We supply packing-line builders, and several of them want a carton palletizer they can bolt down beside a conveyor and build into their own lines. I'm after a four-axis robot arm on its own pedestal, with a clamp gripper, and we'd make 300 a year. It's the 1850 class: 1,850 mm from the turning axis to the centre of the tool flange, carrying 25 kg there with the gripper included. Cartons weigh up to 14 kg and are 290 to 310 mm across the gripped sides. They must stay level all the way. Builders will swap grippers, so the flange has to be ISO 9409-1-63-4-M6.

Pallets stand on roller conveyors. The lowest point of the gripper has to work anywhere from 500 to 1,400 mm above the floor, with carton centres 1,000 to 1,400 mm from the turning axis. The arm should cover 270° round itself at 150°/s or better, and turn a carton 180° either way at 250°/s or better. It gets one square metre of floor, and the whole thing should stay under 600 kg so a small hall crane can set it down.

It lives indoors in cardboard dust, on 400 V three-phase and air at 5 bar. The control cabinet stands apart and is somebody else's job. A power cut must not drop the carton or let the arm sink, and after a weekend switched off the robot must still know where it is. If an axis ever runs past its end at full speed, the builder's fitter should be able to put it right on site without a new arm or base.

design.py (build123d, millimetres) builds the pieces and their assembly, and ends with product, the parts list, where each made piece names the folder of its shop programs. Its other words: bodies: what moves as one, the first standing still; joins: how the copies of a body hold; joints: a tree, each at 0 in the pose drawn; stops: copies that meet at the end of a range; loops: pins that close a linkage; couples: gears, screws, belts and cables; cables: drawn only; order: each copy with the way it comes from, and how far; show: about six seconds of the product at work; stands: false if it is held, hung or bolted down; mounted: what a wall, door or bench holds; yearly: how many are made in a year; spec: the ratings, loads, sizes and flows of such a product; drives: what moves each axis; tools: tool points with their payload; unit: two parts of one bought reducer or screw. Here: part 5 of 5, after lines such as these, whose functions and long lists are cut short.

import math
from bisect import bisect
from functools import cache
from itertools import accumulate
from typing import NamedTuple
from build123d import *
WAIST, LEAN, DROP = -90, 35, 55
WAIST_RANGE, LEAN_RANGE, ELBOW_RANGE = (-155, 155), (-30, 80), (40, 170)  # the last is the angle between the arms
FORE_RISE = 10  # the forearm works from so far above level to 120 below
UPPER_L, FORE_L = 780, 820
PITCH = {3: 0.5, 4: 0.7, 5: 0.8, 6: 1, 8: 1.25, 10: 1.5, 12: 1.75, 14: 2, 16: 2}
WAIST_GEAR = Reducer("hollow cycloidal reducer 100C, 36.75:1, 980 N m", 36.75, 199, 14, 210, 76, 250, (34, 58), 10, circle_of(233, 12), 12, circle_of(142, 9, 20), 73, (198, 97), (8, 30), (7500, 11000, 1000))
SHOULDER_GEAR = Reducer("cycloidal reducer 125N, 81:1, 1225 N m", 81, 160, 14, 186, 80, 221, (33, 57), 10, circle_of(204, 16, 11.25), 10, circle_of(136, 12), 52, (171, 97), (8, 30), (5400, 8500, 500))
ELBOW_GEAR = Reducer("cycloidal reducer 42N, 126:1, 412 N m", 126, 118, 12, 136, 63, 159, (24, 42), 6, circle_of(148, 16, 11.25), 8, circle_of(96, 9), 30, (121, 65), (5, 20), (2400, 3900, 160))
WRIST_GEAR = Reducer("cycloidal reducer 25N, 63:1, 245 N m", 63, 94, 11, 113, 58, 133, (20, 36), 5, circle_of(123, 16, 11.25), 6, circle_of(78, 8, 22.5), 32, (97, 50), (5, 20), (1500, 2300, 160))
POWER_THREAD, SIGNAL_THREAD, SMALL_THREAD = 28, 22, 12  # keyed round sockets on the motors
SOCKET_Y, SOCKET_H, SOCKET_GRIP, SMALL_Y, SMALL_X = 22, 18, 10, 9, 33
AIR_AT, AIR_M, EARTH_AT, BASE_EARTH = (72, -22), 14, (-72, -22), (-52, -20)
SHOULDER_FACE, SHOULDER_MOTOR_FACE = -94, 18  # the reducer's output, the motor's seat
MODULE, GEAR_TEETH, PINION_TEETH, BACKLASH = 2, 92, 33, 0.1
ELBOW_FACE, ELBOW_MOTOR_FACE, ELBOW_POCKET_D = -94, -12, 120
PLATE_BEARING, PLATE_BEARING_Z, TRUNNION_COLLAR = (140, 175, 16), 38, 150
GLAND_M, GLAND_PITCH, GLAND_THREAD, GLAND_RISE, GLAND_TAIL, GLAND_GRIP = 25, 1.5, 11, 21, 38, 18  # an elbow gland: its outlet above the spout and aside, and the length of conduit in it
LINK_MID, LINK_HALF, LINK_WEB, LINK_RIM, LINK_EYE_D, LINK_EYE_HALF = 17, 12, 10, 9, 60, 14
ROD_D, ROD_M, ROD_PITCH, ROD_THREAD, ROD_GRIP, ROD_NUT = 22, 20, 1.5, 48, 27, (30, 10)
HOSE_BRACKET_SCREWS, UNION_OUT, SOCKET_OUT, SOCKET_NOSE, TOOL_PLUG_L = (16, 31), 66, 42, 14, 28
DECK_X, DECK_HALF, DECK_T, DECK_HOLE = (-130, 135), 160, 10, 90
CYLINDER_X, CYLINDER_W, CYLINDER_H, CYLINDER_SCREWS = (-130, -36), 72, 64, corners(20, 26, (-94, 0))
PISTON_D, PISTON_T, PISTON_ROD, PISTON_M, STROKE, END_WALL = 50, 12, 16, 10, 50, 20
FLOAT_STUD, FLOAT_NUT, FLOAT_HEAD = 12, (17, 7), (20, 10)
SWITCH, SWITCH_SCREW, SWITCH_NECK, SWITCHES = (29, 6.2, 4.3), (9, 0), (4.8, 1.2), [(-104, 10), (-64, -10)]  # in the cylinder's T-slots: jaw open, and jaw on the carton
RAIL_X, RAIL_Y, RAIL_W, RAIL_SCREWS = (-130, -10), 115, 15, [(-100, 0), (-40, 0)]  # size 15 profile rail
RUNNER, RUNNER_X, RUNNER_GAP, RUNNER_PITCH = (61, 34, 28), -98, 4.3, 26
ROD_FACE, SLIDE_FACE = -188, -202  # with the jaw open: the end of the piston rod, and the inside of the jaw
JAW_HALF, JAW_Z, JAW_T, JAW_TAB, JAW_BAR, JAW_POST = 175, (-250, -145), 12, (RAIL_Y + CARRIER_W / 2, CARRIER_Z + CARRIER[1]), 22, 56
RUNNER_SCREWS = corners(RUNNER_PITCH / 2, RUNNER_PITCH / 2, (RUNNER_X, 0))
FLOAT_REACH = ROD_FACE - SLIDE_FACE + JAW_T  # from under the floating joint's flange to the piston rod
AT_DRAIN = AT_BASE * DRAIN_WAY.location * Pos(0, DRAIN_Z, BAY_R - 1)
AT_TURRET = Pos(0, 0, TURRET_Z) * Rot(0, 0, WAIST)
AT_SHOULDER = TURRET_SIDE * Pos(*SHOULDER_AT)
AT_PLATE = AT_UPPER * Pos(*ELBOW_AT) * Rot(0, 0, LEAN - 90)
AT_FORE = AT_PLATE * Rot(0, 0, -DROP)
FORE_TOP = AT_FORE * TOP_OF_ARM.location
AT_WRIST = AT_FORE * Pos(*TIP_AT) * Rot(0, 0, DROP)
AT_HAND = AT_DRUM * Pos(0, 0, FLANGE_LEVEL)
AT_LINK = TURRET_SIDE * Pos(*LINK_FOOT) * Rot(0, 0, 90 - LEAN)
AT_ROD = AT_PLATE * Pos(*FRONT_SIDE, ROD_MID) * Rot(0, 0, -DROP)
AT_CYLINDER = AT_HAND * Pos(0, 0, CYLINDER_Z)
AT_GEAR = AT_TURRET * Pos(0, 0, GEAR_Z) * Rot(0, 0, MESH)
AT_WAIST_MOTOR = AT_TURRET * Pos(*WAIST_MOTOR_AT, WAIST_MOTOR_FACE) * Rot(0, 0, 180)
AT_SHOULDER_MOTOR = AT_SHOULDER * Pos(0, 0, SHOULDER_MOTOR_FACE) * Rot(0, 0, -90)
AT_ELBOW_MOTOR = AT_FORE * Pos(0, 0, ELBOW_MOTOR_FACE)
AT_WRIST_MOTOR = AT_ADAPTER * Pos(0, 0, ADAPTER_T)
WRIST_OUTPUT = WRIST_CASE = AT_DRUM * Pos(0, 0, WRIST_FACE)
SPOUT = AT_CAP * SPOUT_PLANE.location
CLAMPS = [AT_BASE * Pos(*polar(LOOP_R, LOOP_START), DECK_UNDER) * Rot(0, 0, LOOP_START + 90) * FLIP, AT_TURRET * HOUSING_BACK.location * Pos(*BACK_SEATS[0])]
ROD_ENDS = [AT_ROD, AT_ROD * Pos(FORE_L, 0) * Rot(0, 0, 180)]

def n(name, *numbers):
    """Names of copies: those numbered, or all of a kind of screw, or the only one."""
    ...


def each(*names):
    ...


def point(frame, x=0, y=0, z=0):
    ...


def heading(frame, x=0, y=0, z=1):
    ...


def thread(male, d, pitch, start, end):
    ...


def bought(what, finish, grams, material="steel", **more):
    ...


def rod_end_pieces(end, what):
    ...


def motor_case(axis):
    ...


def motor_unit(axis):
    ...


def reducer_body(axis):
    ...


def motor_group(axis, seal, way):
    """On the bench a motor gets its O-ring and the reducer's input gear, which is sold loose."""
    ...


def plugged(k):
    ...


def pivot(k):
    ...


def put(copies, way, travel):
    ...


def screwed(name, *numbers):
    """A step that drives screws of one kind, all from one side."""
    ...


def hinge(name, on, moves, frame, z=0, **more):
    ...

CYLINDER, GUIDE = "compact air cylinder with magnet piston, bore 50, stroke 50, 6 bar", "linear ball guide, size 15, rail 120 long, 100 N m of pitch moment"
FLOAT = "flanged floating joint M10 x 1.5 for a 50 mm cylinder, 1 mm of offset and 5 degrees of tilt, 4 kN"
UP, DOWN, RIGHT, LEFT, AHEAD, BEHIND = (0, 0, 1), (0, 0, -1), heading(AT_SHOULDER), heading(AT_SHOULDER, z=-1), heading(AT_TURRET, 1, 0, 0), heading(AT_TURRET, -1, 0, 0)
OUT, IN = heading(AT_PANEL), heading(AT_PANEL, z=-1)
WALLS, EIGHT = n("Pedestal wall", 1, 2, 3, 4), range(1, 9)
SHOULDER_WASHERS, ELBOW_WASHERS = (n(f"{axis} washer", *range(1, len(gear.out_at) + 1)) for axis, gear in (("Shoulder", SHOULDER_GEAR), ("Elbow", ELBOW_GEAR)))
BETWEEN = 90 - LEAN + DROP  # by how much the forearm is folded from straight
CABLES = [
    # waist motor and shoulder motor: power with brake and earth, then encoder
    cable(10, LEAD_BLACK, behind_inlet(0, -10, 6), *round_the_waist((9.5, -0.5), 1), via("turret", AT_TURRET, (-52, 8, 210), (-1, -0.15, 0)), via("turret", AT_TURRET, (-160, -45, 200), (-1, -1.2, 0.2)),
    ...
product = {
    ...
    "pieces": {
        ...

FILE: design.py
        "Conduit gland": bought("elbow conduit gland M25 x 1.5 for 21 mm corrugated conduit, with locking claws and cable strain relief", "black plastic", 24, "PA6",
                                threads=[thread(True, GLAND_M, GLAND_PITCH, (0, 0, 0), (0, 0, -GLAND_THREAD))]),
        **rod_end_pieces("Elbow", "rod end bearing SI20, M20 x 1.5"), **rod_end_pieces("Wrist", "rod end bearing SIL20, M20 x 1.5 left-hand"),
        "Wrist rod nut": bought("left-hand thin nut M20 x 1.5", "blackened steel", 38, threads=[thread(False, ROD_M, ROD_PITCH, (0, 0, 0), (0, 0, ROD_NUT[1]))]),
        "Power inlet": bought("modular bulkhead connector size 16B, keyed: 6 pins 690 V 40 A, 8 pins 400 V 16 A, 12 pins 10 A, earth", "grey paint", 320, "aluminium"),
        "Signal inlet": bought("bulkhead connector size 6B, 24 pins, 250 V 10 A, keyed", "grey paint", 180, "aluminium"),
        "Toothed washer": bought("toothed lock washer DIN 6798 A 6.4", "zinc steel", 0.4, "spring steel"), "Motor washer": bought("lock washer DIN 7980 6", "blackened steel", 0.6, "spring steel"),
        "Earth lug": bought("crimp ring terminal DIN 46234 6-6", "tin", 2, "copper"),
        "Air bulkhead": bought("push-in bulkhead union 6 mm, M14 x 1", "nickel", 25, "brass", threads=[thread(True, AIR_M, 1, (0, 0, 0), (0, 0, -22))]),
        "Bulkhead nut": bought("lock nut M14 x 1", "nickel", 4, "brass", threads=[thread(False, AIR_M, 1, (0, 0, 0), (0, 0, 4))]),

        "Power plug": bought("keyed elbow plug M28, 5 pins and earth, 400 V 30 A", "#2a2e2c paint", 140, "aluminium", threads=[thread(False, POWER_THREAD, 1.5, (0, 0, -SOCKET_GRIP), (0, 0, 0))]),
        "Encoder plug": bought("keyed elbow plug M22, 7 pins", "#2a2e2c paint", 80, "aluminium", threads=[thread(False, SIGNAL_THREAD, 1.5, (0, 0, -SOCKET_GRIP), (0, 0, 0))]),
        "Small power plug": bought("keyed angled power plug M12, 5 pins and earth, 630 V 8 A", "black plastic", 15, "PA6", threads=[thread(False, SMALL_THREAD, 1, (0, 0, -6), (0, 0, 0))]),
        "Small encoder plug": bought("keyed angled plug M12, 8 pins", "black plastic", 15, "PA6", threads=[thread(False, SMALL_THREAD, 1, (0, 0, -6), (0, 0, 0))]),
        "Tool socket": bought("keyed panel socket M12, 8 pins, 30 V 2 A, for an M14 x 1 nut", "nickel", 22, "brass",
                              threads=[thread(True, AIR_M, 1, (0, 0, 0), (0, 0, -14)), thread(True, SMALL_THREAD, 1, (0, 0, SOCKET_NOSE), (0, 0, 3))]),
        "Tool plug": bought("keyed straight plug M12, 8 pins", "black plastic", 10, "PA6", threads=[thread(False, SMALL_THREAD, 1, (0, 0, -8), (0, 0, 0))]),
        "Flat power plug": bought("keyed low-profile motor plug, 5 pins and earth, 400 V 10 A", "black plastic", 8, "PA6"), "Flat encoder plug": bought("keyed low-profile encoder plug, 7 pins", "black plastic", 8, "PA6"),
        "Conduit clip": bought("conduit clip for 28 mm, with strap", "grey plastic", 6, "PA6"), "Conduit fork": bought("hinged Y piece for conduit 28, 28 and 21, with foot", "grey plastic", 24, "PA6"),
        "Harness clamp": bought("strain relief clamp for a 31 mm bundle, with strap", "black plastic", 14, "PA6"), "Hose clip": bought("strain relief clip for 12 mm, with strap", "black plastic", 3, "PA6"),
        "Tube bush": bought("cable protection bush for a 45 mm tube", "black plastic", 8, "PA6"),
        "Cylinder body": bought(CYLINDER, "aluminium", 750, "aluminium", threads=[thread(False, 8, PITCH[8], (x, y, CYLINDER_H / 2), (x, y, CYLINDER_H / 2 - 13)) for x, y in CYLINDER_SCREWS]),
        "Cylinder slide": bought(CYLINDER, "steel", 210, threads=[thread(False, PISTON_M, PITCH[PISTON_M], (ROD_FACE, 0, 0), (ROD_FACE + 16, 0, 0))]),
        "Floating joint case": bought(FLOAT, "blackened steel", 160),
        "Floating joint stud": bought(FLOAT, "zinc steel", 50, threads=[thread(True, PISTON_M, PITCH[PISTON_M], (0, 0, FLOAT_REACH), (0, 0, FLOAT_REACH + FLOAT_STUD))]),
        "Guide rail": bought(GUIDE, "steel", 175, threads=[thread(False, 5, PITCH[5], (x, y, 0), (x, y, 8)) for x, y in RAIL_SCREWS]),
        "Guide runner": bought(GUIDE, "steel", 180, threads=[thread(False, 4, PITCH[4], (x, y, RUNNER[2]), (x, y, RUNNER[2] - 7)) for x, y in RUNNER_SCREWS]),
        "Valve": bought("bistable 5/2 double solenoid valve G1/8, 24 V 3 W, with manual overrides, push-in fittings, inlet check valve, throttled silencers and a plug with two sensor inputs", "aluminium", 260, "aluminium"),
        "Reed switch": bought("T-slot cylinder reed switch, 24 V", "black plastic", 3, "PA6", threads=[thread(False, 3, PITCH[3], (*SWITCH_SCREW, 0), (*SWITCH_SCREW, SWITCH[2]))]),
    },
    "bodies": {
        "ground": [],
        "turret": [*each("Turret", "Stop dog", "Dog screw", "Tube seal", "Gear bearing outer", "Waist reducer case", "Waist case screw", "Waist motor screw", "Shoulder reducer case", "Shoulder case screw", "Shoulder motor screw", "O-ring 198", "O-ring 171"),
                   *motor_case("Waist"), *motor_case("Shoulder"), *n("Power plug", 1, 2), *n("Encoder plug", 1, 2), *n("O-ring 97", 2, 4), *n("Grease plug", 1, 2), *pivot(1), *n("Link bearing inner", 1, 2),
                   *n("Dog dowel", 1, 2), *n("Large reducer dowel", 1, 3), *n("Harness clamp", 2), *n("Conduit clip", 1), *n("Clip screw", 1, 8)],
        "centre gear": each("Centre gear", "Centre gear screw", "Waist reducer input", "Gear bearing inner"),
        "waist rotor": each("Waist motor rotor", "Waist pinion", "Pinion washer", "Pinion screw"),
        "shoulder rotor": each("Shoulder motor rotor", "Shoulder reducer input", "Shoulder input screw"),
        "upper arm": [*each("Upper arm", "Shoulder reducer output", "Shoulder output screw", "Elbow reducer output", "Elbow output screw"), *SHOULDER_WASHERS, *ELBOW_WASHERS, *n("O-ring 97", 3), *n("O-ring 65", 1),
                      *each("Shoulder stop pin", "Shoulder stop sleeve", "Elbow stop pin", "Stop sleeve", "Stop screw"), *n("Grease plug", 3, 4), *n("Large reducer dowel", 4), *n("Small reducer dowel", 2), *n("Conduit clip", 2, 3), *n("Clip screw", 2, 3)],
        "forearm": [*each("Forearm", "Elbow reducer case", "Elbow case screw", "Elbow motor screw", "Motor cap", "Cap screw", "Plate bearing inner", "Clamp ring", "Clamp screw", "Conduit gland", "O-ring 121", "Flat power plug", "Flat encoder plug",
                          "Plug screw", "Conduit fork"), *n("Forearm grommet", 1, 2),
                    *motor_case("Elbow"), *n("O-ring 65", 2), *n("Conduit clip", 4, 5), *n("Clip screw", 4, 5, 9), *n("Wrist bearing outer", 1, 2), *n("Wrist seal", 1, 2), *n("Small reducer dowel", 1), *n("Grease plug", 5)],
        "elbow rotor": each("Elbow motor rotor", "Elbow reducer input", "Elbow input screw"),
        "elbow plate": [*each("Elbow plate", "Plate bearing outer", "Bearing cover", "Cover screw", "Plate stop pin"), *n("Stop sleeve", 2), *pivot(2), *pivot(3), *n("Link bearing inner", 3, 4), *n("Elbow rod ball")],
        "rear link": [*n("Rear link"), *n("Link bearing outer", 1, 2, 3, 4), *n("Link circlip", 1, 2)],
        "rod": each("Levelling rod", "Elbow rod end", "Elbow rod nut", "Wrist rod end", "Wrist rod nut"),
        "wrist": [*each("Wrist housing", "Wrist shaft", "Wrist sleeve", "Wrist shim", "Shaft flange screw", "Preload screw", "Motor adapter", "Wrist reducer case", "Wrist case screw", "Wrist motor screw", "Small power plug", "Small encoder plug"),
                  *motor_case("Wrist"), *pivot(4), *n("Wrist bearing inner", 1, 2), *n("Wrist rod ball"), *n("Motor washer", 1, 2, 3, 4), *n("O-ring 97", 5), *n("O-ring 65", 3), *n("O-ring 50", 2), *n("Grease plug", 6),
                  *n("Small reducer dowel", 3), *n("Conduit clip", 6), *n("Clip screw", 6), *each("Hose bracket", "Hose bracket screw", "Tool socket", "Tool plug"), *n("Air bulkhead", 2), *n("Bulkhead nut", 2, 3)],
        "wrist rotor": each("Wrist motor rotor", "Wrist reducer input", "Wrist input screw"),
        "hand": [*each("Tool flange", "Wrist reducer output", "Wrist output screw", "O-ring 50", "Gripper mount", "Tool dowel", "Mount screw", "Post screw", "Gripper plate", "Fixed jaw", "Jaw pad", "Bracket screw", "Fixed jaw screw",
                       "Cylinder body", "Cylinder screw", "Rail screw", "Valve", "Valve screw", "Switch screw", "Hose clip"),
                 *n("Gripper post", 1, 2, 3, 4), *n("Jaw bracket", 1, 2), *n("Guide rail", 1, 2), *n("Reed switch", 1, 2), *n("Clip screw", 10), *n("Small reducer dowel", 4), *n("Grease plug", 7), *n("Fixed jaw washer", 1, 2, 3, 4)],
        "jaw": [*each("Cylinder slide", "Moving jaw", "Jaw screw", "Floating joint case", "Floating joint stud", "Floating joint screw", "Runner screw"), *n("Jaw strip", 1, 2), *n("Guide runner", 1, 2), *n("Jaw carrier", 1, 2)],
    },
    "joins": [
        # MIG fillet and corner welds
        *[[wall, other, "weld"] for k, wall in enumerate(WALLS) for other in ("Floor plate-1", "Top flange-1", WALLS[k - 1], f"Pedestal rib-{(k + 3) % 4 + 1}")],
        *[[rib, "Floor plate-1", "weld"] for rib in n("Pedestal rib", 1, 2, 3, 4)],
        # round dowels (m6 in H7), standoffs, bushes and shaft seals bring their own oversize, which is not drawn
        *[[a, b, "press"] for b, pressed in (
            ("Top plate-1", each("Base dowel", "Diamond pin")), ("Base-1", n("Cable tube")), ("Waist stop pin-1", n("Waist stop sleeve")), ("Cable tube-1", n("Tube bush", 1, 2)),
            ("Connector plate-1", n("Board standoff", 1, 2, 3, 4)), ("Turret-1", n("Tube seal") + n("Large reducer dowel", 1, 3)), ("Centre gear-1", n("Gear bearing inner")),
            ("Waist reducer output-1", n("Large reducer dowel", 2)), ("Shoulder reducer output-1", n("Large reducer dowel", 4)), ("Elbow reducer output-1", n("Small reducer dowel", 2)), ("Wrist reducer output-1", n("Small reducer dowel", 4)),
            ("Elbow plate-1", n("Plate stop pin")), ("Shoulder stop pin-1", n("Shoulder stop sleeve")), ("Elbow stop pin-1", n("Stop sleeve", 1)), ("Plate stop pin-1", n("Stop sleeve", 2)),
            ("Rear link-1", n("Link bearing outer", 1, 2, 3, 4)), ("Forearm-1", n("Wrist bearing outer", 1, 2) + n("Wrist seal", 1, 2) + n("Small reducer dowel", 1)), ("Wrist housing-1", n("Small reducer dowel", 3)),
            ("Forearm-1", n("Forearm grommet", 1, 2)), ("Gripper mount-1", n("Tool dowel"))) for a in pressed],
        ["Jaw pad-1", "Fixed jaw-1", "glue"], ["Jaw strip-1", "Moving jaw-1", "glue"], ["Jaw strip-2", "Moving jaw-1", "glue"],
    ],
    "joints": [
        hinge("waist", "ground", "turret", AT_TURRET, range=[a - WAIST for a in WAIST_RANGE]),
        # Shoulder and elbow share one more limit: the pin on the elbow plate meets the forearm 11 degrees above level and 121 below, and the controller stops it a degree sooner.
        # So the elbow has its whole range with the upper arm 70 degrees forward, and the upper parallelogram never reaches its dead point.
        hinge("shoulder", "turret", "upper arm", AT_SHOULDER, SHOULDER_FACE, range=[LEAN - a for a in LEAN_RANGE[::-1]], after={"elbow": 0}),
        hinge("elbow", "upper arm", "forearm", AT_PLATE, ELBOW_FACE, range=[a + BETWEEN - 180 for a in ELBOW_RANGE], after={"shoulder": LEAN - (ELBOW_RANGE[1] - 90 - FORE_RISE)}),
        hinge("plate pivot", "forearm", "elbow plate", AT_PLATE, PLATE_BEARING_Z + 8),
        hinge("link pivot", "turret", "rear link", AT_LINK, LINK_MID),
        hinge("rod pivot", "elbow plate", "rod", AT_ROD),  # both rod ends are ball joints that work as hinges
        hinge("wrist pivot", "forearm", "wrist", AT_WRIST),
        hinge("flange", "wrist", "hand", WRIST_OUTPUT, range=[-360, 360]),
        {"name": "grip", "type": "slide", "on": "hand", "moves": "jaw", "at": point(AT_CYLINDER, CYLINDER_X[0]), "axis": heading(AT_HAND, 1, 0, 0), "range": [0, STROKE]},
        hinge("centre gear", "turret", "centre gear", AT_GEAR),
        hinge("waist rotor", "turret", "waist rotor", AT_WAIST_MOTOR),
        hinge("shoulder rotor", "turret", "shoulder rotor", AT_SHOULDER_MOTOR),
        hinge("elbow rotor", "forearm", "elbow rotor", AT_ELBOW_MOTOR),
        hinge("wrist rotor", "wrist", "wrist rotor", AT_WRIST_MOTOR),
    ],
    "loops": [{"between": ["rear link", "elbow plate"], "at": point(AT_LINK, UPPER_L, 0, LINK_MID), "axis": RIGHT}, {"between": ["rod", "wrist"], "at": point(ROD_ENDS[1]), "axis": RIGHT}],
    "stops": [{"joint": "grip", "at": at, "between": ["Cylinder slide-1", "Cylinder body-1"]} for at in (0, STROKE)],
    "couples": [
        {"follows": "centre gear", "drive": "waist", "ratio": -WAIST_GEAR.ratio, "between": ["Waist reducer input-1", "Waist reducer output-1"], "unit": True},
        {"follows": "waist rotor", "drive": "centre gear", "ratio": -GEAR_TEETH / PINION_TEETH, "between": ["Waist pinion-1", "Centre gear-1"]},
        {"follows": "shoulder rotor", "drive": "shoulder", "ratio": SHOULDER_GEAR.ratio, "between": ["Shoulder reducer input-1", "Shoulder reducer output-1"], "unit": True},
        {"follows": "elbow rotor", "drive": "elbow", "ratio": -ELBOW_GEAR.ratio, "between": ["Elbow reducer input-1", "Elbow reducer output-1"], "unit": True},
        {"follows": "wrist rotor", "drive": "flange", "ratio": WRIST_GEAR.ratio, "between": ["Wrist reducer input-1", "Wrist reducer output-1"], "unit": True},
    ],
    "drives": [  # the motor's torque times the ratio at 80 %, or the reducer's rating where that is less
        # at full reach and load the controller ramps the shoulder over 0.35 s or more, which keeps the waist's bearings under their 2450 N m; an emergency stop stays under their momentary 4900
        {"joint": "waist", "by": ["Waist motor stator-1", "Waist motor rotor-1"], "rated": 650, "peak": 1950, "speed": 155, "brake": True},  # the servo drive holds the motor to 2650 rpm, which the stop pin can take, and must cut the current as soon as the waist leaves its range
        {"joint": "shoulder", "by": ["Shoulder motor stator-1", "Shoulder motor rotor-1"], "rated": 1220, "peak": 3000, "speed": 135, "brake": True},  # the servo drive holds the motor to 1820 rpm
        {"joint": "elbow", "by": ["Elbow motor stator-1", "Elbow motor rotor-1"], "rated": 412, "peak": 1030, "speed": 123, "brake": True},  # the servo drive holds the motor to 2580 rpm
        {"joint": "flange", "by": ["Wrist motor stator-1", "Wrist motor rotor-1"], "rated": 120, "peak": 360, "speed": 285, "brake": True},
        {"joint": "grip", "by": ["Cylinder body-1", "Cylinder slide-1"], "rated": 840, "peak": 980, "speed": 300},
    ],
    "tools": [{"on": "Tool flange-1", "at": point(AT_HAND), "payload_kg": 25}],  # gripper included, which leaves 16 kg for the carton
    # Rails, all from the controller's cabinet, which is left out; its two-channel stop relay cuts the drives and drops the brakes.
    # A 16 A breaker guards the supply, each drive trips on its motor's overload or heat, and the 24 V outputs are fused.
    #   400 V from four servo drives, by the power inlet: waist 8 A (24 peak), shoulder 12 A (28), elbow 2.7 A (8), wrist 1.6 A (5).
    #   Earth: a core in each motor's cable, a wire from the power inlet to the base, and a screw on the connector plate for the cell's bonding lead.
    #   24 V 3 A from the brake outputs, in the power cables: waist 0.9 A, shoulder 1.2 A, elbow 0.5 A, wrist 0.4 A.
    #   5 V 0.8 A and RS-485 from the drives' encoder inputs, by the signal inlet, to the four encoders; 3.6 V 0.4 mA to them from the battery board, through a diode and 100 ohms.
    #   24 V 0.2 A from the I/O board, by the signal inlet and the conduit: two outputs to the valve's coils, two inputs from the reed switches (open, gripped).
    #   Air at 5 bar from the bulkhead, in the conduit, to the valve and on to both ports of the cylinder. Without current the valve stays as it is, so a stop neither drops the carton nor starts a stroke;
    #   its overrides open the jaw by hand and vent it.
    "cables": CABLES,
    "order": [
        put(n("Floor plate"), UP, 50),
        *[put([wall], heading(Rot(0, 0, 90 * k), 0, -1, 0), 150) for k, wall in enumerate(WALLS)],
        *[put(n("Pedestal rib", k + 1), heading(Rot(0, 0, 90 * k), -1, 0, 0.2), 150) for k in range(4)],
        put(n("Top flange"), UP, 50), put(n("Top plate shim", *EIGHT), UP, 20), put(n("Top plate"), UP, 50), screwed("Top plate bolt"),
        put(n("Floor anchor", *EIGHT), UP, 50), put(n("Anchor washer", *EIGHT), UP, 40), put(n("Anchor nut", *EIGHT), UP, 40), put(each("Base dowel", "Diamond pin"), UP, 40),
        {"group": "waist gearing", "steps": [put(reducer_body("Waist") + n("Waist reducer input"), UP, 100), put(n("O-ring 198"), UP, 60), put(n("O-ring 97", 1), DOWN, 20), put(n("Large reducer dowel", 2), DOWN, 30),
                                             put(n("Centre gear"), UP, 20), screwed("Centre gear screw"), put(each("Gear bearing inner", "Gear bearing outer"), UP, 30)]},
        {"group": "dog", "steps": [put(n("Stop dog"), DOWN, 30), put(n("Dog dowel", 1, 2), UP, 30)]},
        {"group": "turret", "steps": [put(n("Turret"), UP, 50), put(n("Tube seal"), DOWN, 110), put(n("Large reducer dowel", 1), DOWN, 30), put(["@waist gearing"], DOWN, 100), screwed("Waist case screw"),
                                      put(["@dog"], DOWN, 30), screwed("Dog screw"), put(n("Harness clamp", 2) + n("Conduit clip", 1), heading(CLAMPS[1]), 20), screwed("Clip screw", 1, 8)]},
        {"group": "base", "steps": [put(n("Base"), UP, 50), put(n("Cable tube"), UP, 90), put(n("Tube bush", 1), DOWN, 150), put(n("Tube bush", 2), UP, 20), put(n("Drain plug"), heading(AT_DRAIN), 20),
                                    put(n("Earth lug"), DOWN, 130), put(n("Toothed washer"), DOWN, 130), screwed("Base earth screw"), put(n("Harness clamp", 1), DOWN, 130), screwed("Clip screw", 7),
                                    put(n("Waist stop pin"), UP, 170), put(n("Waist stop sleeve"), UP, 40), put(n("Keeper washer"), UP, 110), screwed("Keeper screw"), put(["@turret"], UP, 190), screwed("Waist output screw")]},
        put(["@base"], UP, 50), put(n("Base washer", 1, 2, 3, 4), UP, 20), screwed("Base bolt"),
        {"group": "panel", "steps": [put(n("Connector plate"), OUT, 20), put(n("Board standoff", 1, 2, 3, 4), OUT, 20), put(each("Power inlet", "Signal inlet", "Air bulkhead", "Earth washer"), OUT, 30), screwed("Inlet screw"), screwed("Earth screw"),
                                     put(n("Bulkhead nut"), IN, 30), put(n("Battery board"), IN, 30), screwed("Board screw")]},
        put(["@panel"], OUT, 50), screwed("Panel screw"),
        {"group": "shoulder gearing", "steps": [put(reducer_body("Shoulder"), LEFT, 50), put(n("O-ring 171"), RIGHT, 40), put(n("O-ring 97", 3), LEFT, 20), put(n("Large reducer dowel", 4), LEFT, 30)]},
        put(n("Large reducer dowel", 3), LEFT, 80), put(["@shoulder gearing"], LEFT, 120), screwed("Shoulder case screw"),
        motor_group("Shoulder", n("O-ring 97", 4), LEFT), put(["@shoulder motor"], RIGHT, 180), screwed("Shoulder motor screw"),
        {"group": "upper arm", "steps": [put(n("Upper arm"), LEFT, 50), put(each("Shoulder stop pin", "Elbow stop pin"), RIGHT, 100), screwed("Stop screw"), put(each("Shoulder stop sleeve", "Stop sleeve"), RIGHT, 40)]},
        put(["@upper arm"], LEFT, 100), put(SHOULDER_WASHERS, LEFT, 90), screwed("Shoulder output screw"),
        {"group": "elbow gearing", "steps": [put(reducer_body("Elbow"), LEFT, 50), put(n("O-ring 121"), RIGHT, 30), put(n("O-ring 65", 1), LEFT, 20), put(n("Small reducer dowel", 2), LEFT, 20)]},
        {"group": "elbow plate", "steps": [put(n("Elbow plate"), RIGHT, 50), put(n("Plate stop pin"), LEFT, 40), put(n("Stop sleeve", 2), LEFT, 40), put(each("Plate bearing inner", "Plate bearing outer"), RIGHT, 40),
                                           put(n("Bearing cover"), RIGHT, 30), screwed("Cover screw")]},
        motor_group("Elbow", n("O-ring 65", 2), LEFT),
        {"group": "forearm", "steps": [
            put(n("Forearm"), RIGHT, 50), put(n("Small reducer dowel", 1), LEFT, 60), put(["@elbow gearing"], LEFT, 90), screwed("Elbow case screw"), put(["@elbow plate"], RIGHT, 90), put(n("Clamp ring"), RIGHT, 30), screwed("Clamp screw"),
            put(["@elbow motor"], RIGHT, 170), screwed("Elbow motor screw"), put(each("Flat power plug", "Flat encoder plug"), heading(AT_FORE, 1, 0, 0), 20), screwed("Plug screw"), put(n("Motor cap"), RIGHT, 90), screwed("Cap screw"),
            *[step for k, way in ((1, LEFT), (2, RIGHT)) for step in (put(n("Wrist bearing inner", k) + n("Wrist bearing outer", k), way, 40), put(n("Wrist seal", k), way, 20))],
            put(n("Conduit gland"), heading(SPOUT), 20), put(n("Forearm grommet", 1), LEFT, 20), put(n("Forearm grommet", 2), RIGHT, 20),
            put(n("Conduit clip", 4, 5) + n("Conduit fork"), heading(FORE_TOP), 20), screwed("Clip screw", 4, 5, 9), plugged(5)]},
        put(["@forearm"], RIGHT, 80), put(ELBOW_WASHERS, LEFT, 60), screwed("Elbow output screw"), plugged(2), plugged(3), plugged(4), put(n("Conduit clip", 2, 3), LEFT, 90), screwed("Clip screw", 2, 3),
        {"group": "rear link", "steps": [put(n("Rear link"), RIGHT, 30), *[put(n("Link bearing inner", *k) + n("Link bearing outer", *k), RIGHT, 35) for k in ((1,), (2,), (3,), (4,))], put(n("Link circlip", 1, 2), RIGHT, 20),
                                         put(n("Distance ring", 1), LEFT, 20), put(n("Distance ring", 2), RIGHT, 20)]},
        put(["@rear link"], heading(AT_LINK, 0, 1, 0), 120),
        put(n("Pivot pin", 1), RIGHT, 70), put(n("Pin washer", 1), LEFT, 20), screwed("Pin screw", 1), put(n("Pivot pin", 2), LEFT, 70), put(n("Pin washer", 2), RIGHT, 20), screwed("Pin screw", 2),
        {"group": "waist motor", "steps": [put(motor_unit("Waist"), UP, 50), put(n("O-ring 97", 2), DOWN, 70), put(n("Waist pinion"), DOWN, 70), put(n("Pinion washer"), DOWN, 30), screwed("Pinion screw")]},
        put(["@waist motor"], UP, 120), screwed("Waist motor screw"), plugged(1),
        put(each("Power plug", "Encoder plug"), BEHIND, 20), put(n("Power plug", 2) + n("Encoder plug", 2), DOWN, 20),
        {"group": "wrist gearing", "steps": [put(reducer_body("Wrist"), DOWN, 50), put(n("O-ring 97", 5), UP, 50), put(n("O-ring 50", 1), DOWN, 20), put(n("Small reducer dowel", 4), DOWN, 20)]},
        motor_group("Wrist", n("O-ring 50", 2), DOWN),
        {"group": "wrist", "steps": [
            put(n("Wrist housing"), UP, 50), put(n("Small reducer dowel", 3), DOWN, 50), put(["@wrist gearing"], DOWN, 100), screwed("Wrist case screw"), put(n("O-ring 65", 3), UP, 200), put(n("Motor adapter"), UP, 200),
            put(["@wrist motor"], UP, 260), put(n("Motor washer", 1, 2, 3, 4), UP, 130), screwed("Wrist motor screw"), plugged(6), put(each("Small power plug", "Small encoder plug"), AHEAD, 20),
            put(n("Tool flange"), DOWN, 20), screwed("Wrist output screw"), plugged(7), put(n("Conduit clip", 6), LEFT, 20), screwed("Clip screw", 6),
            put(n("Hose bracket"), LEFT, 20), screwed("Hose bracket screw"), put(n("Air bulkhead", 2) + n("Tool socket"), AHEAD, 30), put(n("Bulkhead nut", 2, 3), BEHIND, 20), put(n("Tool plug"), AHEAD, 20)]},
        {"group": "wrist sleeve", "steps": [put(n("Wrist sleeve"), LEFT, 50), put(n("Wrist shim"), RIGHT, 50)]},
        put(["@wrist"], heading(AT_FORE, 1, 0, 0), 150), put(n("Wrist shaft"), RIGHT, 140), screwed("Shaft flange screw"), put(["@wrist sleeve"], LEFT, 60), screwed("Preload screw"),
        {"group": "rod", "steps": [put(n("Levelling rod"), UP, 30), *[put(each(*names), heading(place, -1, 0, 0), 50) for end, place in zip(("Elbow", "Wrist"), ROD_ENDS) for names in ([f"{end} rod nut"], [f"{end} rod end", f"{end} rod ball"])],
                                   put(n("Pivot pin", 3, 4), RIGHT, 70), put(n("Distance ring", 3, 4), LEFT, 50)]},
        put(["@rod"], RIGHT, 60), put(n("Pin washer", 3, 4), LEFT, 20), screwed("Pin screw", 3, 4),
        {"group": "cylinder", "steps": [put(each("Cylinder body", "Cylinder slide"), DOWN, 20), put(n("Reed switch", 1, 2), AHEAD, 100), screwed("Switch screw")]},
        {"group": "gripper", "steps": [
            put(n("Gripper mount"), UP, 30), put(n("Tool dowel"), UP, 20), put(n("Gripper post", 1, 2, 3, 4), DOWN, 20), put(n("Gripper plate"), DOWN, 20), screwed("Post screw"), put(["@cylinder"], DOWN, 20), screwed("Cylinder screw"),
            *[put(n("Guide rail", k) + n("Guide runner", k), DOWN, 20) for k in (1, 2)], screwed("Rail screw"), put(n("Jaw carrier", 1, 2), DOWN, 20), screwed("Runner screw"),
            put(n("Moving jaw"), BEHIND, 20), screwed("Jaw screw"), put(each("Floating joint case", "Floating joint stud"), BEHIND, 50), screwed("Floating joint screw"), put(n("Jaw strip", 1, 2), AHEAD, 20),
            put(n("Jaw bracket", 1, 2), DOWN, 20), screwed("Bracket screw"), put(n("Fixed jaw"), AHEAD, 20), put(n("Fixed jaw washer", 1, 2, 3, 4), AHEAD, 20), screwed("Fixed jaw screw"),
            put(n("Jaw pad"), BEHIND, 20), put(n("Valve"), UP, 20), screwed("Valve screw"), put(n("Hose clip"), LEFT, 20), screwed("Clip screw", 10)]},
        put(["@gripper"], DOWN, 30), screwed("Mount screw"),
    ],
    "show": [
        {"move": {"shoulder": -18, "elbow": 8}, "seconds": 0.8},
        {"move": {"grip": STROKE}, "seconds": 0.4},
        {"move": {"shoulder": 32, "elbow": 16}, "seconds": 1.1},
        {"move": {"waist": 85, "flange": 90, "shoulder": 24, "elbow": 24}, "seconds": 1.2},
        {"move": {"shoulder": -40, "elbow": 36}, "seconds": 1.1},
        {"move": {"grip": 0}, "seconds": 0.4},
        {"move": {"shoulder": 10, "elbow": 22}, "seconds": 0.9},
        {"move": {"waist": 0, "flange": 0, "shoulder": 0, "elbow": 0}, "seconds": 1.2},
    ],
    "spec": {"grams": 256000 + 230000 + 9000,
             "volts": 400, "watts": 7300,
             "loads": [{"on": "Fixed jaw-1", "newtons": 880, "way": AHEAD, "at": point(AT_HAND, DECK_X[1], 0, sum(JAW_Z) / 2)}, {"on": "Tool flange-1", "newtons": 250, "way": list(DOWN), "at": point(AT_HAND)}]},
}
